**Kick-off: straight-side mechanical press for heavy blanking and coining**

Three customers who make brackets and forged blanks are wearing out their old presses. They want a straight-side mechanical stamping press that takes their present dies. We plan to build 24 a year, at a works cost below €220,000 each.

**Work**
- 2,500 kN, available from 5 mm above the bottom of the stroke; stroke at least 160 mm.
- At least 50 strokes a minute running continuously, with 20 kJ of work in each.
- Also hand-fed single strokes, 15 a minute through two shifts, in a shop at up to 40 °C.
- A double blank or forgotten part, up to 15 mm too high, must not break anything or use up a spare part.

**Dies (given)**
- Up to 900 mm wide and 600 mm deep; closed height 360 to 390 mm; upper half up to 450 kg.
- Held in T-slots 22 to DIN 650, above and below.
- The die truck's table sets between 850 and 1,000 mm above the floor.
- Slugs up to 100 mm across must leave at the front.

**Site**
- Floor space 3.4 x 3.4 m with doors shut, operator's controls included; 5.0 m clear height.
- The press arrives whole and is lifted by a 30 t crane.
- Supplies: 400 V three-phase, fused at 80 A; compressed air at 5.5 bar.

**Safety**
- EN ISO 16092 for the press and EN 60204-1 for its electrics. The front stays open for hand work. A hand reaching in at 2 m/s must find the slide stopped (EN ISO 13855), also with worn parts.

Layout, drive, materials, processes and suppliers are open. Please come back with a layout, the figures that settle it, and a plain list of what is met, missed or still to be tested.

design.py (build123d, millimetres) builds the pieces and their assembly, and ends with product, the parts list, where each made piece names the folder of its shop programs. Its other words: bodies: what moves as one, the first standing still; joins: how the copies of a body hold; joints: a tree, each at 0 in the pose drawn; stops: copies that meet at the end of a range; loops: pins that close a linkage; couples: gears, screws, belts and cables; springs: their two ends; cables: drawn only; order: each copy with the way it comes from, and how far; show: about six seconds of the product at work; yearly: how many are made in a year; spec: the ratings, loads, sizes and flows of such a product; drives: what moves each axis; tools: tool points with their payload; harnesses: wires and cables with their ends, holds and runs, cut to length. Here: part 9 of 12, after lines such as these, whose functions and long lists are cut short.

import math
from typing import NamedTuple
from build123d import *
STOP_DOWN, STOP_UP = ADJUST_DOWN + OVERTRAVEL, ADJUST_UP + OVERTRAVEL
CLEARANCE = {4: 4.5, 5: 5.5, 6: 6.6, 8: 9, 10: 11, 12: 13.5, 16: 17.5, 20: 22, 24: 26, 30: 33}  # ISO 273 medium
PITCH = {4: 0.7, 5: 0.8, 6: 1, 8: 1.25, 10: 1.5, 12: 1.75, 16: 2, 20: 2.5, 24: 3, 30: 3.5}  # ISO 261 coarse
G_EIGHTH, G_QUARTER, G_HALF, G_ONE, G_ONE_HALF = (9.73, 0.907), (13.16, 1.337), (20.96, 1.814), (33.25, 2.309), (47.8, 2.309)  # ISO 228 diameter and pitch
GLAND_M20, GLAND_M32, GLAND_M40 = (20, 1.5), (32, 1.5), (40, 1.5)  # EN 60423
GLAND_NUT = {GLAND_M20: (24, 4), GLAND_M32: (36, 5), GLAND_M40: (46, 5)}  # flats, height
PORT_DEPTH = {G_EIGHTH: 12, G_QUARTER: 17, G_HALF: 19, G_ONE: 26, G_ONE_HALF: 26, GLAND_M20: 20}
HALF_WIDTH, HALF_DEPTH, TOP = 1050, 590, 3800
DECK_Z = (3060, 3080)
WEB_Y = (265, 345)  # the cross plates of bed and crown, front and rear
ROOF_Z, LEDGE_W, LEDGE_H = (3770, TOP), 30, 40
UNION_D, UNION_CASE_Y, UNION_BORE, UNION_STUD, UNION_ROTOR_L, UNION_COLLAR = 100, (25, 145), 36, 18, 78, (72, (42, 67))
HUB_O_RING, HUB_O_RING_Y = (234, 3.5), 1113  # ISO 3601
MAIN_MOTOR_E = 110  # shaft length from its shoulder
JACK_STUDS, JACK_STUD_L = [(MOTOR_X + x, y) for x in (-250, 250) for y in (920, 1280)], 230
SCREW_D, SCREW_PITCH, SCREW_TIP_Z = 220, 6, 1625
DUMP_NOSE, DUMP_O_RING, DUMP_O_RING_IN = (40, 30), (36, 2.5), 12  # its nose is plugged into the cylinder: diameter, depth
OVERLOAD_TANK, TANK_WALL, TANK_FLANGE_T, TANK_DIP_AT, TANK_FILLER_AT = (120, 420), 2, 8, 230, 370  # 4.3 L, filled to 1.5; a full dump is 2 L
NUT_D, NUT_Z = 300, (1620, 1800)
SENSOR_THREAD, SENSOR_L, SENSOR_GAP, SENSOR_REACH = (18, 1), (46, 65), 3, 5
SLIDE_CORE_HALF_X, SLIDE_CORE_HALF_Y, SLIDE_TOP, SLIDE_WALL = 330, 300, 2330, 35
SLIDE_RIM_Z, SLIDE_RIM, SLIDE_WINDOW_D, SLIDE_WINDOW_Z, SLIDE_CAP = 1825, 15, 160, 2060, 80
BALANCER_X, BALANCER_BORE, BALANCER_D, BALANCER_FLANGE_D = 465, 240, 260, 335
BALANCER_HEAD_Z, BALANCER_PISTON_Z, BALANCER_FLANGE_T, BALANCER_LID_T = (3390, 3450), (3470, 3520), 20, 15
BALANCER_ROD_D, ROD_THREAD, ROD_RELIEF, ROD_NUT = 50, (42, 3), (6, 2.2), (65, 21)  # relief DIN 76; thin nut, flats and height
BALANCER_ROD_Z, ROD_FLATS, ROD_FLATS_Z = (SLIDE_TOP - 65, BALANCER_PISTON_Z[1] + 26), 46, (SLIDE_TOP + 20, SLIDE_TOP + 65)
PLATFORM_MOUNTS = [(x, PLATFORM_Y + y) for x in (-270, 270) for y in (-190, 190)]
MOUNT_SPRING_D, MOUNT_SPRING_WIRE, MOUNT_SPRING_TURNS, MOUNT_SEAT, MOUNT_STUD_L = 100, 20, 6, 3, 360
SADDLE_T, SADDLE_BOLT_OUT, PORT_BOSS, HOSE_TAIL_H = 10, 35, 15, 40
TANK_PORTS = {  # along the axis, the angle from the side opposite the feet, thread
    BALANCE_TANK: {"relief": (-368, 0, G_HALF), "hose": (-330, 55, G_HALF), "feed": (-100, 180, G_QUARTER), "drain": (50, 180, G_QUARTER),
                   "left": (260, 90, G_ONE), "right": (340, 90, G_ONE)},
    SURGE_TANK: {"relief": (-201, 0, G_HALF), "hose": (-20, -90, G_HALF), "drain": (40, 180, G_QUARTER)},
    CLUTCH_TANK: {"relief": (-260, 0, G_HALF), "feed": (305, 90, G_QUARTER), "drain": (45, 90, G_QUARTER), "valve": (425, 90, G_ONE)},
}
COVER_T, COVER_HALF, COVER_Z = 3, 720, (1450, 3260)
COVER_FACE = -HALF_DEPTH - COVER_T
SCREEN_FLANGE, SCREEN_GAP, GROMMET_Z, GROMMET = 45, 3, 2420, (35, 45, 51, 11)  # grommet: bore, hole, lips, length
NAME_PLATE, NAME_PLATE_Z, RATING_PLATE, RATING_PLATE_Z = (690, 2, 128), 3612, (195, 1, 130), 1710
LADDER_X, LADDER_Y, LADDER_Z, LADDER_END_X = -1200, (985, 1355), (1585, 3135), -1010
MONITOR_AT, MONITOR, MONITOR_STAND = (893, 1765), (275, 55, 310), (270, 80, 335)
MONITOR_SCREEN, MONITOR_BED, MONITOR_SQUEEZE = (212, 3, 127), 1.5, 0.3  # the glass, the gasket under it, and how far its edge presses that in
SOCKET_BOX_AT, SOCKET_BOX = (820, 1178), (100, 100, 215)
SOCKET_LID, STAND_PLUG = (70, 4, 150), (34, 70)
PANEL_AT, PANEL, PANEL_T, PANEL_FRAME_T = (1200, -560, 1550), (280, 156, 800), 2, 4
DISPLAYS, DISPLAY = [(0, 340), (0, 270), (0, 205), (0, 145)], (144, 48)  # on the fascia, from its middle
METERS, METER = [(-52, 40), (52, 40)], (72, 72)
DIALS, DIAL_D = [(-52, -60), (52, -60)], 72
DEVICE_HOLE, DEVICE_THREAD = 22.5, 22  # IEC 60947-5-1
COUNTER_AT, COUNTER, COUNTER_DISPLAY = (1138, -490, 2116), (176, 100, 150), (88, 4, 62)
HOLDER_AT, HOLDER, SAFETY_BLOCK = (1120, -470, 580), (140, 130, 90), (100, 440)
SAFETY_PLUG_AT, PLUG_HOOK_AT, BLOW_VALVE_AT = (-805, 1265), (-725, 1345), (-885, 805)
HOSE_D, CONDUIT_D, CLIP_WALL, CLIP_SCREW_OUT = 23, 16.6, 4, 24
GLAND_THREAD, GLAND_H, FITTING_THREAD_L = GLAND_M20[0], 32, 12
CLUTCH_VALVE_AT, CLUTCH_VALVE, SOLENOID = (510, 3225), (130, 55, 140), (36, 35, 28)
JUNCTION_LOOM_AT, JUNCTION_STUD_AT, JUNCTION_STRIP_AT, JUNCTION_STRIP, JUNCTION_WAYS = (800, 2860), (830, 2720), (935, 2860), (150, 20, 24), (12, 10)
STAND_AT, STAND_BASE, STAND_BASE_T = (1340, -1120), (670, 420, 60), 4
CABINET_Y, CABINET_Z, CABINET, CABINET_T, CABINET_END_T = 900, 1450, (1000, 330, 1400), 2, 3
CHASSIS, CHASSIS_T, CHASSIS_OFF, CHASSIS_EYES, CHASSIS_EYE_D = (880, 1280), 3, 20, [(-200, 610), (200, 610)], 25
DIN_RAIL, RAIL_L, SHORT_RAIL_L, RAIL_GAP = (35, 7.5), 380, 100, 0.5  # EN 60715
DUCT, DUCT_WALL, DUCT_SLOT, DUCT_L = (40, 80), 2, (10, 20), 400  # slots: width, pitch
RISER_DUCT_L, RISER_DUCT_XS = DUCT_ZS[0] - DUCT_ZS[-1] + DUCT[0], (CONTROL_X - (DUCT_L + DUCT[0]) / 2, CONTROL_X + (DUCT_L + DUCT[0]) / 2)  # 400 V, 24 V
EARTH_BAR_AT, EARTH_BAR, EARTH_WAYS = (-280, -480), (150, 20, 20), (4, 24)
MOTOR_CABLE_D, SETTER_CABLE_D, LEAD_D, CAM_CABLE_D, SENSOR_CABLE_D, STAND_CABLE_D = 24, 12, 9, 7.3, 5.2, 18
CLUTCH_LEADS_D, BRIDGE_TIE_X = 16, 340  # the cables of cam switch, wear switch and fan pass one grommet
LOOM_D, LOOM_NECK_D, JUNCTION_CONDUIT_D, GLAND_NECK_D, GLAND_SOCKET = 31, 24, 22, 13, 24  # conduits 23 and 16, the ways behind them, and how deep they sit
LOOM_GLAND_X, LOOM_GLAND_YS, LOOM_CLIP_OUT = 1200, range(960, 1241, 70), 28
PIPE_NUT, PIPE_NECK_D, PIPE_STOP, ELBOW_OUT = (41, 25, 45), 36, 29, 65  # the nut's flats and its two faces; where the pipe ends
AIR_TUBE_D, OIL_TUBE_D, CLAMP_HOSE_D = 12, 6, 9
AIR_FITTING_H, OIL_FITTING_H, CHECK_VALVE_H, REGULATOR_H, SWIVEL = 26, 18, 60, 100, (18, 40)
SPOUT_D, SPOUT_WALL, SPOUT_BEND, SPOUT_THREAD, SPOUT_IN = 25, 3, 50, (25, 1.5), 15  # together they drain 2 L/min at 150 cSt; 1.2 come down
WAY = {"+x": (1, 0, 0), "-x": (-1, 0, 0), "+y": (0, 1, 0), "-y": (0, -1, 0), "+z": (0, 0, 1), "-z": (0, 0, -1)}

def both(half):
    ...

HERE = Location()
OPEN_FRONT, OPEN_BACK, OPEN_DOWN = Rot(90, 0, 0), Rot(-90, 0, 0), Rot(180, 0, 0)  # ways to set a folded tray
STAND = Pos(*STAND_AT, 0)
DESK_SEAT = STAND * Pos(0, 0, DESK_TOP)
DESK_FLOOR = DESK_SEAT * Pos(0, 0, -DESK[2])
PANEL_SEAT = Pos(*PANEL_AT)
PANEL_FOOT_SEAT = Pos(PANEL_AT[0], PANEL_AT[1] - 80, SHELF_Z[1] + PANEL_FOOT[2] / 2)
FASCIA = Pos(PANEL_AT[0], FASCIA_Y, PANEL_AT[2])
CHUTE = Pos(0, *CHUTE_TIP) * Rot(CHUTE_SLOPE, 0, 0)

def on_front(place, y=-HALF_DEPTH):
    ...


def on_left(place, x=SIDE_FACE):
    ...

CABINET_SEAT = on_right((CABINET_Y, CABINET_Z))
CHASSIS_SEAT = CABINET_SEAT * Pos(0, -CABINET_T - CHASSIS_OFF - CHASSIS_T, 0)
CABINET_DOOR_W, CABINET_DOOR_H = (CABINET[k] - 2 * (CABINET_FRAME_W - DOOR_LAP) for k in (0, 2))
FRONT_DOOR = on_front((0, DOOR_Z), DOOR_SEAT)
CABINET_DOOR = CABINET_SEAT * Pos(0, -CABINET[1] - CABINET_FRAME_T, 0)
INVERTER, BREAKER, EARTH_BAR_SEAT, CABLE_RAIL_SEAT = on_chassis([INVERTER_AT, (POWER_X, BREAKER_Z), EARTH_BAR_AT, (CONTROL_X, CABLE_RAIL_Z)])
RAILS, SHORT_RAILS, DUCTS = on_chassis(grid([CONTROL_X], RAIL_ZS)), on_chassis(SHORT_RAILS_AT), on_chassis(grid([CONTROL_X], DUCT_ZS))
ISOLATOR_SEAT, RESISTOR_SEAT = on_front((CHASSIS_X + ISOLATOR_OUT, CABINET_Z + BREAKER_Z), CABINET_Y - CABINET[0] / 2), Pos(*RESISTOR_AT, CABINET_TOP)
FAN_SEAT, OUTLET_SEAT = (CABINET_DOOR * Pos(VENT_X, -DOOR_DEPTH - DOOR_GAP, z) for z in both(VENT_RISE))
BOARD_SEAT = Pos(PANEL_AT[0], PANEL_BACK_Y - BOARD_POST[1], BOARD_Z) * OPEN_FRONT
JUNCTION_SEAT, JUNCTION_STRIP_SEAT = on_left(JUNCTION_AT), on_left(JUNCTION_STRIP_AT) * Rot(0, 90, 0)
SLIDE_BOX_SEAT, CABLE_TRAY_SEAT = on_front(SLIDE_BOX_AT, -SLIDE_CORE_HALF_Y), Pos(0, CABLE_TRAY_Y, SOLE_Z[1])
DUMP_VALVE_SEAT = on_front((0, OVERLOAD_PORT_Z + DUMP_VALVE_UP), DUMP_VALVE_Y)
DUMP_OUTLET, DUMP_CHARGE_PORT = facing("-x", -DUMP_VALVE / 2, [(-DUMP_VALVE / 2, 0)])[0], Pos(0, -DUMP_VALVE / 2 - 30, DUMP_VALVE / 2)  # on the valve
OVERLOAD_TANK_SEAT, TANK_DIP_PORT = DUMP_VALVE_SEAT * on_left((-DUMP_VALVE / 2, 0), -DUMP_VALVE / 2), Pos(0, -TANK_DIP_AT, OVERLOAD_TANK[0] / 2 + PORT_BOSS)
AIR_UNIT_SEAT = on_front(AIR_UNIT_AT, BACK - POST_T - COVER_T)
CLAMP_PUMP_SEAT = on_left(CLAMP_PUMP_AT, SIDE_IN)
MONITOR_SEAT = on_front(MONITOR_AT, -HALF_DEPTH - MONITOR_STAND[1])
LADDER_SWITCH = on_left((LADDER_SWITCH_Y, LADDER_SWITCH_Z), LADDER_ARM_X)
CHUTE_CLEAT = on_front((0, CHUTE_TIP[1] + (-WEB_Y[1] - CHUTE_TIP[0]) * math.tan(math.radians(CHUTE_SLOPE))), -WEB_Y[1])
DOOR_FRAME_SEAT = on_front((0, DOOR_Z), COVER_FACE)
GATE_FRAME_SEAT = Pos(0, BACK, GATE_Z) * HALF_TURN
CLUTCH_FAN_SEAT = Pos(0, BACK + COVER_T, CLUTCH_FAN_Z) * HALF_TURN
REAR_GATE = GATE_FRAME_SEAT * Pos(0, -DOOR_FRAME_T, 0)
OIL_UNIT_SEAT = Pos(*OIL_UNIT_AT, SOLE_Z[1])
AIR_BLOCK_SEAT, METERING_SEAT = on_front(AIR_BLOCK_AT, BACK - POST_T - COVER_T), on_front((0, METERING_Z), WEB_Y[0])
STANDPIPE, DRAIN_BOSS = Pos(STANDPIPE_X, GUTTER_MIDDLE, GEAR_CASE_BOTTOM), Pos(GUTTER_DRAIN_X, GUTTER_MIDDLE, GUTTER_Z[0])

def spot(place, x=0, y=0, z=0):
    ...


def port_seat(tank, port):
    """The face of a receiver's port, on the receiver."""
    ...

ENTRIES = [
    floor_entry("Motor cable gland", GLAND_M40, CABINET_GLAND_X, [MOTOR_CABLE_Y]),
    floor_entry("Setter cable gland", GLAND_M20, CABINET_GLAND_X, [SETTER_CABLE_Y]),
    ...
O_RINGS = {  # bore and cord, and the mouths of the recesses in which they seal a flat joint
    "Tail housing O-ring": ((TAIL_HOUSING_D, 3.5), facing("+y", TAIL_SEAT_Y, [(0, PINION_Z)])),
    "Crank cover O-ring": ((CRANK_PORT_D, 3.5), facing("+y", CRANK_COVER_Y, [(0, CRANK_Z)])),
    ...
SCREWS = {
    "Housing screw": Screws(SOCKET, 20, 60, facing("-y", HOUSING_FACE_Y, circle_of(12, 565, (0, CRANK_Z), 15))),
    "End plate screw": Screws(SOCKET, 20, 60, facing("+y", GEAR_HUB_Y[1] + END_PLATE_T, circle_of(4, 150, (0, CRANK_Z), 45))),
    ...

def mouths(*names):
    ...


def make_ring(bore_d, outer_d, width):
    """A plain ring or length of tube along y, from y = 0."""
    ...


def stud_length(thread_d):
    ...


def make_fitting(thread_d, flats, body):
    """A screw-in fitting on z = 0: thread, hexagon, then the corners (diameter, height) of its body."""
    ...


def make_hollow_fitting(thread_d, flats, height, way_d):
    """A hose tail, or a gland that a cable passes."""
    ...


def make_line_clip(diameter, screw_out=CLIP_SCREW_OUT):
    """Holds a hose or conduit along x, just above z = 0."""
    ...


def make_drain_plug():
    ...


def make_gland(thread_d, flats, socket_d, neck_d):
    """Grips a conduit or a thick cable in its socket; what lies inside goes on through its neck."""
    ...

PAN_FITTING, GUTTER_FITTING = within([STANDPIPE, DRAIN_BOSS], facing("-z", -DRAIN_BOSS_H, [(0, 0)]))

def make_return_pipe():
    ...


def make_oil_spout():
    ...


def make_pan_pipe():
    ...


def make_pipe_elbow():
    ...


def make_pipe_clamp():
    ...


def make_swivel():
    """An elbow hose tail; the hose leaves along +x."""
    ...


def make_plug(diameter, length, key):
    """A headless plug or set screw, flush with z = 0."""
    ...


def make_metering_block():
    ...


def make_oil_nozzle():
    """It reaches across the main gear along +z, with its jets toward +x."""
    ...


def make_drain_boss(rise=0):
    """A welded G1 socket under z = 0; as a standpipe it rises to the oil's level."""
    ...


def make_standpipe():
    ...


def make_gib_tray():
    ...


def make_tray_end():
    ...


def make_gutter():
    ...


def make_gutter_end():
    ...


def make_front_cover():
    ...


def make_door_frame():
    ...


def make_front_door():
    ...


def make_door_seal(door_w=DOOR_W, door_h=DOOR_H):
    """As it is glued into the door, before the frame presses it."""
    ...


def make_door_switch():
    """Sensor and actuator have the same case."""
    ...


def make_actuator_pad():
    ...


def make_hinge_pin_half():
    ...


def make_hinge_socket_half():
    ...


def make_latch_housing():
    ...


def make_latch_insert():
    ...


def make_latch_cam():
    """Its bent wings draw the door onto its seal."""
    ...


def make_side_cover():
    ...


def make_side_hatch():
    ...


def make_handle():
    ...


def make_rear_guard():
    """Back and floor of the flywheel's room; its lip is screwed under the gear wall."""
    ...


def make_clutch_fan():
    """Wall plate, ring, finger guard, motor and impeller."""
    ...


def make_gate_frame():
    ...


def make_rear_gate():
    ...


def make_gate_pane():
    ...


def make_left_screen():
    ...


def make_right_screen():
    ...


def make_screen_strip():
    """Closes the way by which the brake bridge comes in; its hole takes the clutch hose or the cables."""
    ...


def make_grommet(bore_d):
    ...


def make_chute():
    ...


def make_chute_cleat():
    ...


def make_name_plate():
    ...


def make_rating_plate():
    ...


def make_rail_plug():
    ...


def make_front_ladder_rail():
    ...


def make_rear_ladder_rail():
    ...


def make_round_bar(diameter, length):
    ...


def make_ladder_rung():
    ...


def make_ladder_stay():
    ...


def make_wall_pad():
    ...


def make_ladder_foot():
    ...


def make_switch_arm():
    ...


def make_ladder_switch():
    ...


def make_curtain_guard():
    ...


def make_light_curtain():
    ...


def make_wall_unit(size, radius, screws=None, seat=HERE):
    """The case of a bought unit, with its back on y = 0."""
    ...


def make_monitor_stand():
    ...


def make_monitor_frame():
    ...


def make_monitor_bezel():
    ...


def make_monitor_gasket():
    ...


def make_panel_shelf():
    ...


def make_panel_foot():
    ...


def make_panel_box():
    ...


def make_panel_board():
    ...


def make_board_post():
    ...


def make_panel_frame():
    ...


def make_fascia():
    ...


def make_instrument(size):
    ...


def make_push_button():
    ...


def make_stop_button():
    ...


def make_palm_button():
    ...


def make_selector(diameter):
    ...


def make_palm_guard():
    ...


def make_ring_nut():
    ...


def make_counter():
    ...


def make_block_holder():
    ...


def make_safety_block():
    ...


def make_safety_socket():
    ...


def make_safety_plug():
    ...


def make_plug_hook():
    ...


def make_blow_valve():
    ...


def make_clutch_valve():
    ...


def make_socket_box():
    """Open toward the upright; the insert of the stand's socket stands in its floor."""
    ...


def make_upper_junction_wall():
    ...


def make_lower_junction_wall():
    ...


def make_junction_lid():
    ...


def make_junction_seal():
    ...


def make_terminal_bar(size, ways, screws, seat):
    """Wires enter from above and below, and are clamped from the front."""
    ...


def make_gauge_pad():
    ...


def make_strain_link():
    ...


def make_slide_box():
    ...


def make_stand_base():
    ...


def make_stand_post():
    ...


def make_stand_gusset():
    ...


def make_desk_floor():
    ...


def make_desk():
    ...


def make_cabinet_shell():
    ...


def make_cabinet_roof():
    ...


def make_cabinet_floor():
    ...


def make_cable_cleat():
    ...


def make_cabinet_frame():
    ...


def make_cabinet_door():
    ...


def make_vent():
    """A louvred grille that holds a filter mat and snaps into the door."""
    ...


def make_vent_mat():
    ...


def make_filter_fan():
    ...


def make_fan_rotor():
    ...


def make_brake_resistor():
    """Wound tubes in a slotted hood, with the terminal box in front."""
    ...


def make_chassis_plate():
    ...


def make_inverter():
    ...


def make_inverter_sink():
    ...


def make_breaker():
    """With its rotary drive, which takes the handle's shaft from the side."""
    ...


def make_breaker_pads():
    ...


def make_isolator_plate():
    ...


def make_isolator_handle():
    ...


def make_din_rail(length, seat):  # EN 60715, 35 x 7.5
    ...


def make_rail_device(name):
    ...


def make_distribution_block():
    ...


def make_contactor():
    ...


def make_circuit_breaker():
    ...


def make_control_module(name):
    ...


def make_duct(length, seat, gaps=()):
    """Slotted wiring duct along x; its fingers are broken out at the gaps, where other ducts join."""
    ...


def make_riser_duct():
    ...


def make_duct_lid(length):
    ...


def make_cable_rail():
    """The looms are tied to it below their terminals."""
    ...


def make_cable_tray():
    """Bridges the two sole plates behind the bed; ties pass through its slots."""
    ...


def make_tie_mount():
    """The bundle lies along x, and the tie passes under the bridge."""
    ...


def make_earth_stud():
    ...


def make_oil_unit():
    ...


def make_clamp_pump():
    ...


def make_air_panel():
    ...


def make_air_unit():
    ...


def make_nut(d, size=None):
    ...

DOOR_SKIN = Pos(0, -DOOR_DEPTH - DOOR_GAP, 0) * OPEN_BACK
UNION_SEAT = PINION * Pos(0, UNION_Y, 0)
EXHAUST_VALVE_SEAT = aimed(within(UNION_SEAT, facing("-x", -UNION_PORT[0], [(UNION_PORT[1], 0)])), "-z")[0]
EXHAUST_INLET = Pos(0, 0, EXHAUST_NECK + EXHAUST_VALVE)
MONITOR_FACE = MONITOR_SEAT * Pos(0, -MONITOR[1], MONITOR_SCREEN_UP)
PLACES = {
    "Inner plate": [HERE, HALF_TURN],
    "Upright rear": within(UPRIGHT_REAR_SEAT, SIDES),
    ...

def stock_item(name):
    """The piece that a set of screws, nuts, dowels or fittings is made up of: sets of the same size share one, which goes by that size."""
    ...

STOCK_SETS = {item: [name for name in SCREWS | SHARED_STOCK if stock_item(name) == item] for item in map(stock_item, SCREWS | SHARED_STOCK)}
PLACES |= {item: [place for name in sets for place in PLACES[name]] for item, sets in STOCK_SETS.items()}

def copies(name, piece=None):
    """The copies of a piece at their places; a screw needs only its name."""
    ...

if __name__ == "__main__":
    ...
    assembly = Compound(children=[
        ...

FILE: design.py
        *copies("Pipe elbow", make_pipe_elbow()),  # Pipe elbow
        *copies("Pipe clamp", make_pipe_clamp()),  # Pipe clamp
        # Oil and hydraulic lines
        *copies("Feed fitting", make_hollow_fitting(G_QUARTER[0], 19, AIR_FITTING_H, 8)),  # Feed fitting
        METERING_SEAT * make_metering_block(),  # Metering block-1
        *copies("Metering fitting", make_hollow_fitting(G_EIGHTH[0], 13, OIL_FITTING_H, 4)),  # Metering fitting
        *copies("Oil fitting", make_hollow_fitting(G_EIGHTH[0], 13, OIL_FITTING_H, 4)),  # Oil fitting
        *copies("Oil clip", make_line_clip(OIL_TUBE_D)),  # Oil clip
        *copies("Oil nozzle", make_oil_nozzle()),  # Oil nozzle
        *copies("Oilway plug", make_plug(G_QUARTER[0], 10, 7)),  # Oilway plug
        *copies("Oil spout", make_oil_spout()),  # Oil spout
        *copies("Gib tray", make_gib_tray()),  # Gib tray
        *copies("Tray end", make_tray_end()),  # Tray end
        STANDPIPE * make_standpipe(),  # Standpipe-1
        PAN_FITTING * Pos(0, 0, PIPE_STOP) * make_pan_pipe(),  # Pan pipe-1
        HERE * make_gutter(),  # Gutter-1
        *copies("Gutter end", make_gutter_end()),  # Gutter end
        *copies("Drain boss", make_drain_boss()),  # Drain boss
        HERE * make_return_pipe(),  # Return pipe-1
        *copies("Hydraulic hose tail", make_hollow_fitting(G_QUARTER[0], 19, HOSE_TAIL_H, 3)),  # Hydraulic hose tail
        *copies("Clamp swivel", make_swivel()),  # Clamp swivel
        *copies("Clamp clip", make_line_clip(CLAMP_HOSE_D)),  # Clamp clip
        *copies("M20 gland for 9 mm", make_hollow_fitting(GLAND_THREAD, 24, GLAND_H, CLAMP_HOSE_D)),  # M20 gland for 9 mm
        # Covers and doors
        HERE * make_front_cover(),  # Front cover-1
        DOOR_FRAME_SEAT * make_door_frame(),  # Door frame-1
        FRONT_DOOR * DOOR_SKIN * make_front_door(),  # Front door-1
        FRONT_DOOR * DOOR_SKIN * make_door_seal(),  # Door seal-1
        *copies("Actuator pad", make_actuator_pad()),  # Actuator pad
        *copies("Door actuator", make_door_switch()),  # Door actuator
        *copies("Door switch", make_door_switch()),  # Door switch
        *copies("Hinge pin half", make_hinge_pin_half()),  # Hinge pin half
        *copies("Hinge socket half", make_hinge_socket_half()),  # Hinge socket half
        *copies("Latch housing", make_latch_housing()),  # Latch housing
        *copies("Latch insert", make_latch_insert()),  # Latch insert
        *copies("Latch cam", make_latch_cam()),  # Latch cam
        *copies("Ring nut", make_ring_nut()),  # Ring nut
        HERE * make_side_cover(),  # Side cover-1
        HERE * make_side_hatch(),  # Side hatch-1
        *copies("Hatch handle", make_handle()),  # Hatch handle
        HERE * make_rear_guard(),  # Rear guard-1
        CLUTCH_FAN_SEAT * make_clutch_fan(),  # Clutch fan-1
        GATE_FRAME_SEAT * make_gate_frame(),  # Gate frame-1
        REAR_GATE * DOOR_SKIN * make_rear_gate(),  # Rear gate-1
        REAR_GATE * DOOR_SKIN * make_gate_pane(),  # Gate pane-1
        *copies("Gate pane nut", make_nut(8)),  # Gate pane nut
        HERE * make_left_screen(),  # Left screen-1
        HERE * make_right_screen(),  # Right screen-1
        *copies("Screen strip", make_screen_strip()),  # Screen strip
        *copies("Grommet", make_grommet(GROMMET[0])),  # Grommet
        *copies("Cable grommet", make_grommet(CLUTCH_LEADS_D)),  # Cable grommet
        CHUTE * make_chute(),  # Chute-1
        CHUTE_CLEAT * make_chute_cleat(),  # Chute cleat-1
        *copies("Drain plug", make_drain_plug()),  # Drain plug
        on_front((0, NAME_PLATE_Z), -WEB_Y[1]) * make_name_plate(),  # Name plate-1
        on_front((0, RATING_PLATE_Z), COVER_FACE - RATING_PLATE[1] / 2) * make_rating_plate(),  # Rating plate-1
        # Ladder
        Pos(LADDER_X, LADDER_Y[0], 0) * make_front_ladder_rail(),  # Front ladder rail-1
        Pos(LADDER_X, LADDER_Y[1], 0) * make_rear_ladder_rail(),  # Rear ladder rail-1
        *copies("Rail plug", make_rail_plug()),  # Rail plug
        *copies("Ladder rung", make_ladder_rung()),  # Ladder rung
        *copies("Ladder stay", make_ladder_stay()),  # Ladder stay
        *copies("Wall pad", make_wall_pad()),  # Wall pad
        *copies("Ladder foot", make_ladder_foot()),  # Ladder foot
        LADDER_SWITCH * make_switch_arm(),  # Switch arm-1
        LADDER_SWITCH * make_ladder_switch(),  # Ladder switch-1
        # Light curtain, controls and fittings
        *copies("Curtain guard", make_curtain_guard()),  # Curtain guard
        *copies("Light curtain", make_light_curtain()),  # Light curtain
        on_front(MONITOR_AT) * OPEN_FRONT * make_monitor_stand(),  # Monitor stand-1
        MONITOR_SEAT * Pos(0, PANEL_FRAME_T, 0) * make_monitor_frame(),  # Monitor frame-1
        MONITOR_SEAT * make_wall_unit(MONITOR, 22, "Monitor screw", MONITOR_SEAT),  # Load monitor-1
        MONITOR_FACE * make_monitor_bezel(),  # Monitor bezel-1
        MONITOR_FACE * make_monitor_gasket(),  # Monitor gasket-1
        MONITOR_FACE * Pos(0, -MONITOR_BED, 0) * make_wall_unit(MONITOR_SCREEN, 6),  # Monitor screen-1
        on_front(SOCKET_BOX_AT) * make_socket_box(),  # Socket box-1
        on_front(SOCKET_BOX_AT) * Pos(8, -SOCKET_BOX[1], 22) * make_wall_unit(SOCKET_LID, 6),  # Socket box lid-1
        on_front(SOCKET_BOX_AT) * Pos(0, -SOCKET_BOX[1] / 2, -SOCKET_BOX[2] / 2) * make_round_bar(*STAND_PLUG),  # Stand plug-1
        HERE * make_panel_shelf(),  # Panel shelf-1
        PANEL_FOOT_SEAT * make_panel_foot(),  # Panel foot-1
        PANEL_SEAT * OPEN_FRONT * make_panel_box(),  # Panel box-1
        PANEL_SEAT * Pos(0, -PANEL[1], 0) * make_panel_frame(),  # Panel frame-1
        *copies("Board post", make_board_post()),  # Board post
        BOARD_SEAT * make_panel_board(),  # Panel board-1
        FASCIA * make_fascia(),  # Fascia-1
        *copies("Panel display", make_instrument(DISPLAY)),  # Panel display
        *copies("Panel meter", make_instrument(METER)),  # Panel meter
        *copies("Push button", make_push_button()),  # Push button
        *copies("Mode dial", make_selector(DIAL_D)),  # Mode dial
        *copies("Key switch", make_selector(40)),  # Key switch
        *copies("Emergency stop", make_stop_button()),  # Emergency stop
        *copies("Palm button", make_palm_button()),  # Palm button
        *copies("Palm guard", make_palm_guard()),  # Palm guard
        Pos(*COUNTER_AT) * make_counter(),  # Stroke counter-1
        Pos(*COUNTER_AT) * Pos(12, -COUNTER[1], 18) * make_wall_unit(COUNTER_DISPLAY, 3),  # Counter display-1
        Pos(*HOLDER_AT) * make_block_holder(),  # Block holder-1
        Pos(*HOLDER_AT) * Pos(0, 0, COVER_T) * make_safety_block(),  # Safety block-1
        on_front(SAFETY_PLUG_AT) * make_safety_socket(),  # Safety socket-1
        on_front(SAFETY_PLUG_AT) * make_safety_plug(),  # Safety plug-1
        on_front(PLUG_HOOK_AT) * make_plug_hook(),  # Plug hook-1
        on_front(BLOW_VALVE_AT) * make_blow_valve(),  # Blow valve-1
        *copies("Cable gland", make_gland(GLAND_THREAD, 40, CONDUIT_D, GLAND_NECK_D)),  # Cable gland
        *copies("Conduit clip", make_line_clip(CONDUIT_D)),  # Conduit clip
        on_left(CLUTCH_VALVE_AT) * make_clutch_valve(),  # Clutch valve-1
        JUNCTION_SEAT * make_upper_junction_wall(),  # Upper junction wall-1
        JUNCTION_SEAT * make_lower_junction_wall(),  # Lower junction wall-1
        JUNCTION_SEAT * make_junction_lid(),  # Junction lid-1
        JUNCTION_SEAT * make_junction_seal(),  # Junction seal-1
        JUNCTION_STRIP_SEAT * make_terminal_bar(JUNCTION_STRIP, JUNCTION_WAYS, "Junction strip screw", JUNCTION_STRIP_SEAT),  # Junction terminals-1
        *copies("Junction gland", make_gland(GLAND_THREAD, 28, JUNCTION_CONDUIT_D, GLAND_NECK_D)),  # Junction gland
        *copies("Gauge pad", make_gauge_pad()),  # Gauge pad
        *copies("Strain link", make_strain_link()),  # Strain link
        SLIDE_BOX_SEAT * make_slide_box(),  # Slide box-1
        # Two-hand stand
        STAND * Pos(0, 0, STAND_BASE[2]) * OPEN_DOWN * make_stand_base(),  # Stand base-1
        STAND * make_stand_post(),  # Stand post-1
        *copies("Stand gland", make_gland(GLAND_M32[0], 40, STAND_CABLE_D, STAND_CABLE_D)),  # Stand gland
        *copies("Stand gusset", make_stand_gusset()),  # Stand gusset
        DESK_FLOOR * make_desk_floor(),  # Desk floor-1
        DESK_SEAT * OPEN_DOWN * make_desk(),  # Desk-1
        # Cabinet and supply units
        CABINET_SEAT * make_cabinet_shell(),  # Cabinet shell-1
        HERE * make_cabinet_roof(),  # Cabinet roof-1
        HERE * make_cabinet_floor(),  # Cabinet floor-1
        CABINET_SEAT * Pos(0, -CABINET[1], 0) * make_cabinet_frame(),  # Cabinet frame-1
        CABINET_DOOR * DOOR_SKIN * make_cabinet_door(),  # Cabinet door-1
        CABINET_DOOR * DOOR_SKIN * make_door_seal(CABINET_DOOR_W, CABINET_DOOR_H),  # Cabinet seal-1
        FAN_SEAT * make_filter_fan(),  # Filter fan-1
        FAN_SEAT * make_fan_rotor(),  # Fan impeller-1
        FAN_SEAT * make_vent_mat(),  # Inlet mat-1
        OUTLET_SEAT * make_vent(),  # Outlet grille-1
        OUTLET_SEAT * make_vent_mat(),  # Outlet mat-1
        ISOLATOR_SEAT * make_isolator_plate(),  # Isolator plate-1
        ISOLATOR_SEAT * make_isolator_handle(),  # Isolator handle-1
        RESISTOR_SEAT * make_brake_resistor(),  # Brake resistor-1
        *copies("Chassis spacer", make_ring(CLEARANCE[10], 25, CHASSIS_OFF)),  # Chassis spacer
        CHASSIS_SEAT * make_chassis_plate(),  # Chassis plate-1
        INVERTER * make_inverter(),  # Inverter-1
        INVERTER * make_inverter_sink(),  # Inverter sink-1
        BREAKER * OPEN_FRONT * make_breaker(),  # Main breaker-1
        BREAKER * OPEN_FRONT * make_breaker_pads(),  # Breaker pads-1
        *copies("Mounting rail", make_din_rail(RAIL_L, RAILS[0])),  # Mounting rail
        *copies("Short rail", make_din_rail(SHORT_RAIL_L, SHORT_RAILS[0])),  # Short rail
        *copies("Mains terminals", make_rail_device("Mains terminals")),  # Mains terminals
        *copies("Distribution block", make_distribution_block()),  # Distribution block
        *copies("Contactor", make_contactor()),  # Contactor
        *copies("Circuit breaker", make_circuit_breaker()),  # Circuit breaker
        *copies("Power supply", make_control_module("Power supply")),  # Power supply
        *copies("Load protector", make_control_module("Load protector")),  # Load protector
        *copies("Motor starter", make_control_module("Motor starter")),  # Motor starter
        *copies("Safety relay", make_control_module("Safety relay")),  # Safety relay
        *copies("Press controller", make_control_module("Press controller")),  # Press controller
        *copies("Controller", make_control_module("Controller")),  # Controller
        *copies("Signal module", make_control_module("Signal module")),  # Signal module
        *copies("Potential block", make_rail_device("Potential block")),  # Potential block
        *copies("Motor terminals", make_rail_device("Motor terminals")),  # Motor terminals
        *copies("Terminal row", make_rail_device("Terminal row")),  # Terminal row
        *copies("End stop", make_rail_device("End stop")),  # End stop
        *copies("Wiring duct", make_duct(DUCT_L, DUCTS[0])),  # Wiring duct
        *copies("Duct lid", make_duct_lid(DUCT_L)),  # Duct lid
        *copies("Riser duct", make_riser_duct()),  # Riser duct
        *copies("Riser lid", make_duct_lid(RISER_DUCT_L)),  # Riser lid
        EARTH_BAR_SEAT * make_terminal_bar(EARTH_BAR, EARTH_WAYS, "Earth bar screw", EARTH_BAR_SEAT),  # Earth bar-1
        CABLE_RAIL_SEAT * make_cable_rail(),  # Cable rail-1
        OIL_UNIT_SEAT * make_oil_unit(),  # Oil unit-1
        CLAMP_PUMP_SEAT * make_clamp_pump(),  # Clamp pump-1
        HERE * make_air_panel(),  # Air panel-1
        AIR_UNIT_SEAT * make_air_unit(),  # Air unit-1
        # Ways of the cables
        CABLE_TRAY_SEAT * make_cable_tray(),  # Cable tray-1
        *copies("Cable cleat", make_cable_cleat()),  # Cable cleat
        *copies("Motor cable gland", make_hollow_fitting(GLAND_M40[0], 50, GLAND_H, MOTOR_CABLE_D)),  # Motor cable gland
        *copies("Control cable gland", make_hollow_fitting(GLAND_THREAD, 24, GLAND_H, SETTER_CABLE_D)),  # Control cable gland
        *copies("Sensor gland", make_hollow_fitting(GLAND_THREAD, 24, GLAND_H, SENSOR_CABLE_D)),  # Sensor gland
        *copies("Loom gland", make_gland(GLAND_M32[0], 41, LOOM_D, LOOM_NECK_D)),  # Loom gland
        *copies("Small gland nut", make_nut(GLAND_THREAD, GLAND_NUT[GLAND_M20])),  # Small gland nut
        *copies("Loom gland nut", make_nut(GLAND_M32[0], GLAND_NUT[GLAND_M32])),  # Loom gland nut
        *copies("Large gland nut", make_nut(GLAND_M40[0], GLAND_NUT[GLAND_M40])),  # Large gland nut
        *copies("Gland plug", make_fitting(GLAND_THREAD, 24, [(22, 3), (22, 4)])),  # Gland plug
        *copies("Loom clip", make_line_clip(LOOM_D, LOOM_CLIP_OUT)),  # Loom clip
        *copies("Deck clip", make_line_clip(CAM_CABLE_D)),  # Deck clip
        *copies("Slide clip", make_line_clip(2 * SENSOR_CABLE_D)),  # Slide clip
        *copies("Tie mount", make_tie_mount()),  # Tie mount
        *copies("Earth stud", make_earth_stud()),  # Earth stud
        # Screws
        *copies("M20x60 socket screw"),  # M20x60 socket screw
        *copies("M10x30 socket screw"),  # M10x30 socket screw
        *copies("M6x16 socket screw"),  # M6x16 socket screw
        *copies("M16x60 socket screw"),  # M16x60 socket screw
        *copies("M8x20 socket screw"),  # M8x20 socket screw
        *copies("M20x100 socket screw"),  # M20x100 socket screw
        *copies("M16x90 socket screw"),  # M16x90 socket screw
        *copies("Bridge bolt"),  # Bridge bolt
        *copies("Motor bolt"),  # Motor bolt
        *copies("Pulley bolt"),  # Pulley bolt
        *copies("M8x16 hexagon bolt"),  # M8x16 hexagon bolt
        *copies("M30x180 socket screw"),  # M30x180 socket screw
        *copies("M24x80 socket screw"),  # M24x80 socket screw
        *copies("Dump valve screw"),  # Dump valve screw
        *copies("Gib push screw"),  # Gib push screw
        *copies("Gib pull screw"),  # Gib pull screw
        *copies("Slide plate screw"),  # Slide plate screw
        *copies("M12x45 socket screw"),  # M12x45 socket screw
        *copies("M8x55 socket screw"),  # M8x55 socket screw
        *copies("M6x40 socket screw"),  # M6x40 socket screw
        *copies("M12x25 hexagon bolt"),  # M12x25 hexagon bolt
        *copies("M10x20 button screw"),  # M10x20 button screw
        *copies("M8x16 button screw"),  # M8x16 button screw
        *copies("M6x16 button screw"),  # M6x16 button screw
        *copies("M4x16 socket screw"),  # M4x16 socket screw
        *copies("M10x25 hexagon bolt"),  # M10x25 hexagon bolt
        *copies("Switch arm screw"),  # Switch arm screw
        *copies("M5x35 socket screw"),  # M5x35 socket screw
        *copies("M6x60 socket screw"),  # M6x60 socket screw
        *copies("M6x12 button screw"),  # M6x12 button screw
        *copies("M5x10 button screw"),  # M5x10 button screw
        *copies("Monitor screw"),  # Monitor screw
        *copies("M6x25 socket screw"),  # M6x25 socket screw
        *copies("Cabinet bolt"),  # Cabinet bolt
        *copies("Breaker screw"),  # Breaker screw
        *copies("Board screw"),  # Board screw
        *copies("Junction strip screw"),  # Junction strip screw
        *copies("Air block screw"),  # Air block screw
        *copies("Pipe clamp screw"),  # Pipe clamp screw
    ])


# ======== The product ========

PLATE, MILD, SHEET, GALVANISED, LIGHT_SHEET = "structural steel S355", "mild steel S235", "steel DC01", "galvanised steel DX51D", "aluminium 5052-H32"
C45, ALLOY, RACE, VESSEL = "steel C45", "alloy steel 42CrMo4", "bearing steel 100Cr6", "pressure vessel steel P355"
IRON, DUCTILE, BRONZE, HARD_BRONZE = "cast iron GJL-300", "ductile iron GJS-600", "bronze CuSn12", "bronze CuAl10"
WHITE, YELLOW, ORANGE, BLUE, BLACK, GROUND = "#e4e2de paint", "#e2a430 paint", "#f06a1c paint", "#1487ad paint", "black paint", "ground steel"

MOTOR_UNIT = "large IEC foot motor 200L B3, 30 kW, 1475 rpm, 400/690 V"
SETTER_UNIT = "bevel gearmotor with brake and absolute encoder, 0.75 kW, 5:1, 280 rpm, 24 N m, 230/400 V"
NOSE_BEARING_UNIT = "cylindrical roller bearing NU 2220 C4, 100 x 180 x 46, 380 kN"
TAIL_BEARING_UNIT = "spherical roller bearing 23030, 150 x 225 x 56, 510 kN"
WHEEL_BEARING_UNIT = "deep groove ball bearing 6030 C3 sealed, 150 x 225 x 35, 125 kN"
WORM_BEARING_UNIT = "deep groove ball bearing 6208 sealed, 40 x 80 x 18, 32.5 kN"
CAM_SWITCH_UNIT = "rotary cam switch with encoder, 2 channels, 24 V"
UNION_UNIT = "rotary air union G1 1/2, 10 bar"
HINGE_UNIT = "weld-on drop-profile hinge 16 x 80"
LATCH_UNIT = "key-locking quarter-turn wing latch 22 mm with friction spring, cam 45"
MONITOR_UNIT = "press load monitor with 10 inch screen, 24 V 15 W"
DISPLAY_UNIT = "snap-in digital panel counter 144 x 48, 24 V"
METER_UNIT = "snap-in moving-coil panel meter 72 x 72, 10 V"
SOCKET_UNIT = "wall socket box with 19-pole M23 plug, 24 V"
COUNTER_UNIT = "stroke counter in a wall case, 24 V"
BREAKER_UNIT = "moulded-case breaker 3-pole 80 A set to 70 A, 25 kA, with rotary drive"
ISOLATOR_UNIT = "padlockable side-wall rotary handle with shaft, red on yellow, with detents"
INVERTER_UNIT = "press-duty inverter 37 kW, 400 V, 75 A, with mains filter, brake chopper and safe torque off"
FAN_UNIT = "cabinet filter fan, cut-out 292, 550 m3/h, 400 V 70 W"
OUTLET_UNIT = "cabinet outlet filter, cut-out 292"
SAFETY_PLUG_UNIT = "safety interlock plug and socket, 2 poles, 24 V"


def thread(male, size, start, end):
    return {"male": male, "d": size[0], "pitch": size[1], "from": start, "to": end}


def stem(size):
    return thread(True, size, (0, 0, 0), (0, 0, -stud_length(size[0])))


def socket_thread(size, place, depth=None):
    return thread(False, size, spot(place), spot(place, z=-(depth or PORT_DEPTH[size])))


def gland_nut(size, grams):
    return bought(f"lock nut M{size[0]} x {size[1]}", "brass", "nickel", grams, thread(False, size, (0, 0, 0), (0, 0, GLAND_NUT[size][1])))


def ports(tank):
    return [socket_thread(size, port_seat(tank, port), 18) for port, (_, _, size) in TANK_PORTS[tank].items()]


def made(folder, material, finish, *threads):
    return {"folder": folder, "material": material, "finish": finish, **({"threads": threads} if threads else {})}


def bought(name, material, finish, grams, *threads):
    return {"bought": name, "material": material, "finish": finish, "grams": grams, **({"threads": threads} if threads else {})}


def every(*names):
    """The names of all copies of these pieces or sets; a numbered name stands for one copy, and a group's for itself."""
    listed = []
    for name in names:
        name, _, number = name.rpartition("-") if name[-1].isdigit() and name[0] != "@" else (name, "", "")
        item = stock_item(name)
        before = sum(len(PLACES[other]) for other in STOCK_SETS[item][:STOCK_SETS[item].index(name)]) if item != name else 0
        numbers = [int(number)] if number else range(1, len(PLACES.get(name, [HERE])) + 1)
        listed += [name] if name[0] == "@" else [f"{item}-{before + k}" for k in numbers]
    return listed


def some(name, first, last):
    return every(name)[first - 1:last]


def joined(how, base, *names):
    return [[copy, every(base)[0], how] for copy in every(*names)]


def paired(how, firsts, seconds):
    return [[a, b, how] for a, b in zip(every(*firsts), every(*seconds), strict=True)]


def put(way, travel, *names):
    return {"put": every(*names), "from": WAY[way], "travel": travel}


def led(names, *moves):
    """A step for copies that come in round corners; the moves lead from their place outward."""
    return {"put": every(*names), "path": moves}


def screwed(*names):
    """The steps that drive sets of screws home, one for each way that their heads face."""
    steps = []
    for name in names:
        for way, vector in WAY.items():
            alike = [copy for copy, place in zip(every(name), PLACES[name]) if place.z_axis.direction.dot(Vector(vector)) > 0.9]
            if alike:
                steps.append(put(way, SCREWS[name].length + 5, *alike))
    return steps


def fitted(names, off, *moves):
    """Steps for copies that go in along their own axes by off, after the moves that bring them there."""
    ways = {}
    for copy in every(*names):
        name, _, number = copy.rpartition("-")
        ways.setdefault(tuple(round(off * c, 3) for c in PLACES[name][int(number) - 1].z_axis.direction), []).append(copy)
    return [led(alike, way, *moves) for way, alike in ways.items()]


def group(name, first, *steps):
    return {"group": name, "steps": [{"put": every(first)}, *steps]}

def glands_in(wall, *moves):
    """The steps that fit the glands of a sheet, and then their lock nuts, which these moves bring there."""
    places = [place for entry in ENTRIES if entry.wall == wall for place in entry.places]
    glands, nuts = ([copy for name in names for copy, at in zip(every(name), PLACES[name]) if any((at.position - place.position).length < FITTING_THREAD_L for place in places)]
                    for names in (dict.fromkeys(entry.gland for entry in ENTRIES), ("Small gland nut", "Loom gland nut", "Large gland nut")))
    return fitted(glands, 20) + fitted(nuts, 20, *moves)


def hinge(name, on, moves, place, way, **more):
    return {"name": name, "type": "hinge", "on": on, "moves": moves, "at": tuple(place.position), "axis": WAY[way], **more}


PISTON_THREAD = [(0, 0, z) for z in BALANCER_PISTON_Z]
DEVICE_STEM = thread(True, (DEVICE_THREAD, 1.5), (0, 0, 0), (0, 0, -14))
RING_NUT = ("lock nut M22 x 1.5", "brass", "nickel", 9, thread(False, (DEVICE_THREAD, 1.5), (0, 0, 0), (0, 0, -6)))

PIECES = {
    # Frame
    "Left side plate": made("left_side_plate", PLATE, WHITE),
    "Right side plate": made("right_side_plate", PLATE, WHITE),
    "Inner plate": made("inner_plate", PLATE, WHITE),
    "Left upright front": made("left_upright_front", PLATE, WHITE),
    "Right upright front": made("right_upright_front", PLATE, WHITE),
    "Upright rear": made("upright_rear", PLATE, WHITE),
    "Left upright cap": made("left_upright_cap", PLATE, WHITE),
    "Right upright cap": made("right_upright_cap", PLATE, WHITE),
    "Window liner": made("window_liner", MILD, WHITE),
    "Sole plate": made("sole_plate", PLATE, WHITE),
    "Left sole plate": made("left_sole_plate", PLATE, WHITE),
    "Foot gusset": made("foot_gusset", PLATE, WHITE),
    "Foot cap": made("foot_cap", PLATE, WHITE),
    "Left rear post": made("left_rear_post", PLATE, WHITE),
    "Right rear post": made("right_rear_post", PLATE, WHITE),
    "Rear tie": made("rear_tie", PLATE, WHITE),
    "Bed front": made("bed_front", PLATE, WHITE),
    "Bed rear": made("bed_rear", PLATE, WHITE),
    "Bed rib": made("bed_rib", PLATE, WHITE),
    "Bed top": made("bed_top", PLATE, WHITE),
    "Crown front": made("crown_front", PLATE, WHITE),
    "Crown rear": made("crown_rear", PLATE, WHITE),
    "Main boss": made("main_boss", PLATE, WHITE),
    "Gear wall": made("gear_wall", PLATE, WHITE),
    "Gear pan": made("gear_pan", MILD, WHITE),
    "Roof ledge": made("roof_ledge", PLATE, WHITE),
    "Deck": made("deck", PLATE, WHITE, *[thread(False, (24, 3), (*at, DECK_Z[1]), (*at, DECK_Z[0])) for at in JACK_STUDS]),
    "Lifting lug": made("lifting_lug", PLATE, WHITE),
    "Rear lifting lug": made("rear_lifting_lug", PLATE, WHITE),
    "Bridge lug": made("bridge_lug", PLATE, WHITE),
    "Floor pad": bought("anti-vibration press pad 380 x 300 x 30", "rubber NBR", "black rubber", 4200),
    "Crown roof": made("crown_roof", PLATE, WHITE, *[thread(False, (24, 3), (*at, TOP - MOUNT_SEAT), (*at, ROOF_Z[0])) for at in PLATFORM_MOUNTS]),
    # Crankshaft and main gear
    "Crankshaft": made("crankshaft", ALLOY, GROUND),
    "Main bush": made("main_bush", BRONZE, "bronze"),
    "Front housing": made("front_housing", DUCTILE, WHITE),
    "Main gear": made("main_gear", ALLOY, "steel"),
    "End plate": made("end_plate", C45, "steel"),
    "Cam driver": made("cam_driver", C45, "steel"),
    "Crank cover": made("crank_cover", MILD, WHITE),
    "Oldham disc": made("oldham_disc", "phosphor bronze", "bronze"),
    "Cam shaft seal": bought("radial shaft seal DIN 3760 A 19 x 32 x 7", "rubber NBR", "black rubber", 7),
    "Cam switch": bought(CAM_SWITCH_UNIT, "aluminium", "grey paint", 1900),
    "Cam switch shaft": bought(CAM_SWITCH_UNIT, C45, "steel", 300),
    # Pinion shaft, flywheel, clutch and brake
    "Pinion shaft": made("pinion_shaft", ALLOY, GROUND),
    "Nose bearing outer": bought(NOSE_BEARING_UNIT, RACE, GROUND, 3600),
    "Nose bearing inner": bought(NOSE_BEARING_UNIT, RACE, GROUND, 1170),
    "Nose circlip": bought("shaft circlip DIN 471 100 x 3", "spring steel", "blackened steel", 54) | {"flexible": True},
    "Tail bearing outer": bought(TAIL_BEARING_UNIT, RACE, GROUND, 3100),
    "Tail bearing inner": bought(TAIL_BEARING_UNIT, RACE, GROUND, 4800),
    "Tail housing": made("tail_housing", C45, WHITE),
    "Shaft seal": bought("radial shaft seal DIN 3760 170 x 200 x 15", "rubber NBR", "black rubber", 210),
    "Seal sleeve": made("seal_sleeve", C45, GROUND),
    "Tail ring": made("tail_ring", PLATE, "steel"),
    "Flywheel bearing outer": bought(WHEEL_BEARING_UNIT, RACE, GROUND, 2496),
    "Flywheel bearing inner": bought(WHEEL_BEARING_UNIT, RACE, GROUND, 2304),
    "Bearing spacer": made("bearing_spacer", C45, "steel"),
    "Flywheel": made("flywheel", IRON, YELLOW),
    "Drive pin": made("drive_pin", ALLOY, GROUND),
    "Clutch hub": made("clutch_hub", DUCTILE, "cast iron"),
    "Piston pin": made("piston_pin", ALLOY, GROUND),
    "Friction disc": made("friction_disc", PLATE, "steel"),
    "Round bush": made("round_bush", HARD_BRONZE, "bronze"),
    "Slotted bush": made("slotted_bush", HARD_BRONZE, "bronze"),
    "Friction lining": bought("moulded friction lining 880 x 760 x 4, hot bonded", "phenolic laminate", "#4a3b30 plastic", 1200),
    "Brake spring": made("brake_spring", "spring steel", "blackened steel"),
    "Clutch piston": made("clutch_piston", DUCTILE, "cast iron"),
    "Piston bush": bought("wrapped dry bearing bush, PTFE on bronze, 240 x 245 x 50", "sintered bronze", "bronze", 750),
    "Clutch outer seal": bought("piston lip seal 740 x 725 x 10, FKM", "rubber FKM", "black rubber", 300),
    "Clutch inner seal": bought("rod lip seal 240 x 255 x 10, FKM", "rubber FKM", "black rubber", 100),
    "Clutch cylinder": made("clutch_cylinder", DUCTILE, "cast iron"),
    "Hub O-ring": {"bought": f"ORING {HUB_O_RING[0]}x{HUB_O_RING[1]}", "material": "rubber FKM"},
    "Dump valve O-ring": {"bought": f"ORING {DUMP_O_RING[0]}x{DUMP_O_RING[1]}"},
    **{name: {"bought": f"ORING {bore_d}x{cord}"} for name, ((bore_d, cord), _) in O_RINGS.items()},
    "Air way plug": bought("taper screw plug DIN 906 R1/2", MILD, "zinc steel", 22, thread(True, G_HALF, (0, 0, 0), (0, 0, -10))),
    "Brake bridge": made("brake_bridge", PLATE, WHITE),
    "Brake pin": made("brake_pin", ALLOY, GROUND),
    "Union rotor": bought(UNION_UNIT, C45, "steel", 1100, thread(True, G_ONE_HALF, (0, 0, 0), (0, -UNION_STUD, 0))),
    "Union case": bought(UNION_UNIT, "aluminium", "aluminium", 1900, socket_thread(G_ONE_HALF, UNION_SEAT.inverse() * EXHAUST_VALVE_SEAT, UNION_STUD)),
    "Quick exhaust valve": bought("quick exhaust valve G1 1/2 with silencer, inlet G1, 10 bar", "aluminium", "aluminium", 1700,
                                  thread(True, G_ONE_HALF, (0, 0, 0), (0, 0, 2 - UNION_STUD)), socket_thread(G_ONE, EXHAUST_INLET)),
    "Wear bracket": made("wear_bracket", MILD, "zinc steel"),
    "Wear switch": bought("inductive sensor M18 x 1, flush, 5 mm, PNP normally closed, 24 V, 100 C, plug M12", "brass", "nickel", 55,
                          thread(True, SENSOR_THREAD, (0, 0, 0), (0, 0, SENSOR_L[0]))),
    "Union stay": made("union_stay", MILD, "zinc steel"),
    "Clutch hose tail": bought("crimped hose tail G1 for 25 mm air hose", MILD, "zinc steel", 290, stem(G_ONE)),
    # Main motor and belt
    "Main motor": bought(MOTOR_UNIT, "cast iron", "grey paint", 166600),
    "Main motor cowl": bought(MOTOR_UNIT, "mild steel", BLACK, 7350),
    "Main motor shaft": bought(MOTOR_UNIT, C45, "steel", 71050, thread(False, (20, 2.5), (0, 0, MAIN_MOTOR_E), (0, 0, MAIN_MOTOR_E - 40))),
    "Motor pulley": made("motor_pulley", "cast iron", "blackened steel"),
    "Pulley washer": made("pulley_washer", MILD, "zinc steel"),
    "Drive belt": bought("banded V-belt 5 x SPB 4750", "rubber", "black rubber", 6200),
    "Motor plate": made("motor_plate", PLATE, WHITE),
    "M16 nut": {"bought": "ISO4032 M16"},
    "Jack stud": {"bought": f"ROD M24x{JACK_STUD_L}"},
    "M24 nut": {"bought": "ISO4032 M24"},
    "Belt guard": made("belt_guard", SHEET, WHITE),
    "Belt guard back": made("belt_guard_back", SHEET, WHITE),
    "Belt guard filler": made("belt_guard_filler", SHEET, WHITE),
    # Connection
    "Connecting rod": made("connecting_rod", "cast steel", "grey paint"),
    "Rod cap": made("rod_cap", "cast steel", "grey paint"),
    "Big end shell": made("big_end_shell", BRONZE, "bronze"),
    "16x40 dowel": {"bought": "ISO2338 16x40"},
    "Wrist bush": made("wrist_bush", HARD_BRONZE, "bronze"),
    "Wrist pin": made("wrist_pin", ALLOY, GROUND),
    "Keeper plate": made("keeper_plate", MILD, "blackened steel"),
    "Adjusting screw": made("adjusting_screw", ALLOY, "steel", thread(True, (SCREW_D, SCREW_PITCH), (0, 0, SCREW_TIP_Z), (0, 0, NUT_Z[1] + STOP_UP))),
    "Guide key": made("guide_key", C45, "steel"),
    "Worm wheel nut": made("worm_wheel_nut", HARD_BRONZE, "bronze", thread(False, (SCREW_D, SCREW_PITCH), (0, 0, NUT_Z[0]), (0, 0, NUT_Z[1]))),
    "Nut key": bought("parallel key DIN 6885 A 20 x 12 x 80", C45, "steel", 140),
    "Worm wheel": made("worm_wheel", "bronze CuSn12", "bronze"),
    "Worm": made("worm", ALLOY, GROUND),
    "Worm bearing outer": bought(WORM_BEARING_UNIT, RACE, GROUND, 192),
    "Worm bearing inner": bought(WORM_BEARING_UNIT, RACE, GROUND, 178),
    "Worm cover": made("worm_cover", C45, WHITE),
    "Setter motor": bought(SETTER_UNIT, "aluminium", "grey paint", 19000),
    "Setter motor shaft": bought(SETTER_UNIT, C45, "steel", 3000),
    "Nut retainer": made("nut_retainer", C45, "steel"),
    "Overload cylinder": made("overload_cylinder", ALLOY, "steel"),
    "Overload piston": made("overload_piston", ALLOY, GROUND),
    "Stop ring": made("stop_ring", ALLOY, "steel"),
    "Retainer shim": made("retainer_shim", SHEET, "steel"),
    "Dump valve": bought("pilot-operated overload dump valve DN25, 1400 L/min, trips at 320 bar", C45, "blackened steel", 16500, socket_thread(G_QUARTER, DUMP_CHARGE_PORT),
                         *[socket_thread((8, PITCH[8]), DUMP_VALVE_SEAT.inverse() * place * Pos(0, 0, -TANK_FLANGE_T), 15) for place in SCREWS["Overload tank screw"].places]),
    "Overload tank": bought("flanged power-pack oil tank 4 L with breather cap and dip tube", SHEET, BLACK, 3800, socket_thread(G_EIGHTH, TANK_DIP_PORT)),
    "Overload seal": bought("hydraulic piston seal 360 x 345 x 10, 400 bar", "rubber PU", "blue rubber", 100),
    "Overload pump": bought("air-driven overload charging pump with check valve and pressure switch, 320 bar, 24 V", "aluminium", "grey paint", 7500),
    "Limit dog": made("limit_dog", MILD, "blackened steel"),
    "Sensor bracket": made("sensor_bracket", MILD, "zinc steel"),
    "Limit sensor": bought("inductive limit sensor M18 x 1, flush, 5 mm, PNP 24 V, plug M12", "brass", "nickel", 55, thread(True, SENSOR_THREAD, (0, 0, 0), (0, 0, SENSOR_L[0]))),
    "Sensor nut": bought("lock nut M18 x 1", "brass", "nickel", 8, thread(False, SENSOR_THREAD, (0, 0, 0), (0, 0, 4))),
    # Slide, gibs, bolster
    "Slide": made("slide", DUCTILE, WHITE, *[thread(False, ROD_THREAD, (x, 0, SLIDE_TOP), (x, 0, SLIDE_TOP - SLIDE_CAP)) for x in both(BALANCER_X)],
                  *[socket_thread(SPOUT_THREAD, place, SPOUT_IN + 3) for place in mouths("Spout port")]),
    "Slide plate": made("slide_plate", C45, YELLOW),
    "Side liner": made("side_liner", BRONZE, "bronze"),
    "Face liner": made("face_liner", BRONZE, "bronze"),
    "Gib": made("gib", C45, GROUND),
    "Gib shim": made("gib_shim", SHEET, "steel"),
    "Jack bar": made("jack_bar", C45, "steel"),
    "Gib plug": {"bought": "ISO4026 M6x6"},
    "Way wiper": bought("way wiper plate 100 x 62, steel with NBR lips", MILD, "black rubber", 160),
    "Plate dowel": {"bought": "ISO2338 25x60"},
    "Bolster": made("bolster", C45, WHITE),
    "Die lifter": bought("hydraulic roller die lifter 36 x 45 x 896", C45, "blackened steel", 9500),
    "Die arm block": made("die_arm_block", C45, BLACK),
    "Die clamp": bought("hydraulic sliding die clamp for T-slot 22, 40 kN", C45, BLACK, 2900),
    "Clamp manifold": bought("hydraulic distributor block for manifold mounting on an O-ring, 400 bar", C45, BLACK, 420),
    "Clamp coupler": bought("hydraulic quick coupler G1/4", C45, BLACK, 380, stem(G_QUARTER)),
    # Balancers
    "Balancer barrel": made("balancer_barrel", PLATE, WHITE),
    "Balancer flange": made("balancer_flange", PLATE, WHITE),
    "Balancer head": made("balancer_head", PLATE, WHITE),
    "Balancer lid": made("balancer_lid", PLATE, WHITE),
    "Balancer piston": made("balancer_piston", DUCTILE, "cast iron", thread(False, ROD_THREAD, *PISTON_THREAD)),
    "Balancer rod": made("balancer_rod", C45, "chrome", *[thread(True, ROD_THREAD, (0, 0, tip), (0, 0, root)) for tip,
                                                          root in zip(BALANCER_ROD_Z, (SLIDE_TOP, BALANCER_PISTON_Z[0]))]),
    "Balancer piston seal": bought("piston lip seal 240 x 225 x 10", "rubber NBR", "black rubber", 65),
    "Balancer rod seal": bought("rod lip seal 50 x 65 x 10", "rubber NBR", "black rubber", 16),
    "Guide bush": bought("plain bronze bush 50 x 65 x 40", "sintered bronze", "bronze", 360),
    "Piston nut": bought("thin lock nut M42 x 3", C45, "zinc steel", 370, thread(False, ROD_THREAD, (0, 0, 0), (0, 0, ROD_NUT[1]))),
    # On top
    "Top platform": made("top_platform", MILD, WHITE),
    "Breather drum": made("breather_drum", MILD, WHITE),
    "Breather filter": bought("oiled foam air filter element 300 x 170 x 250", "foam", "black rubber", 600),
    "Mount spring": bought("compression spring 20 x 100, free length 270", "spring steel", WHITE, 3600),
    "Mount stud": {"bought": f"ROD M24x{MOUNT_STUD_L}"},
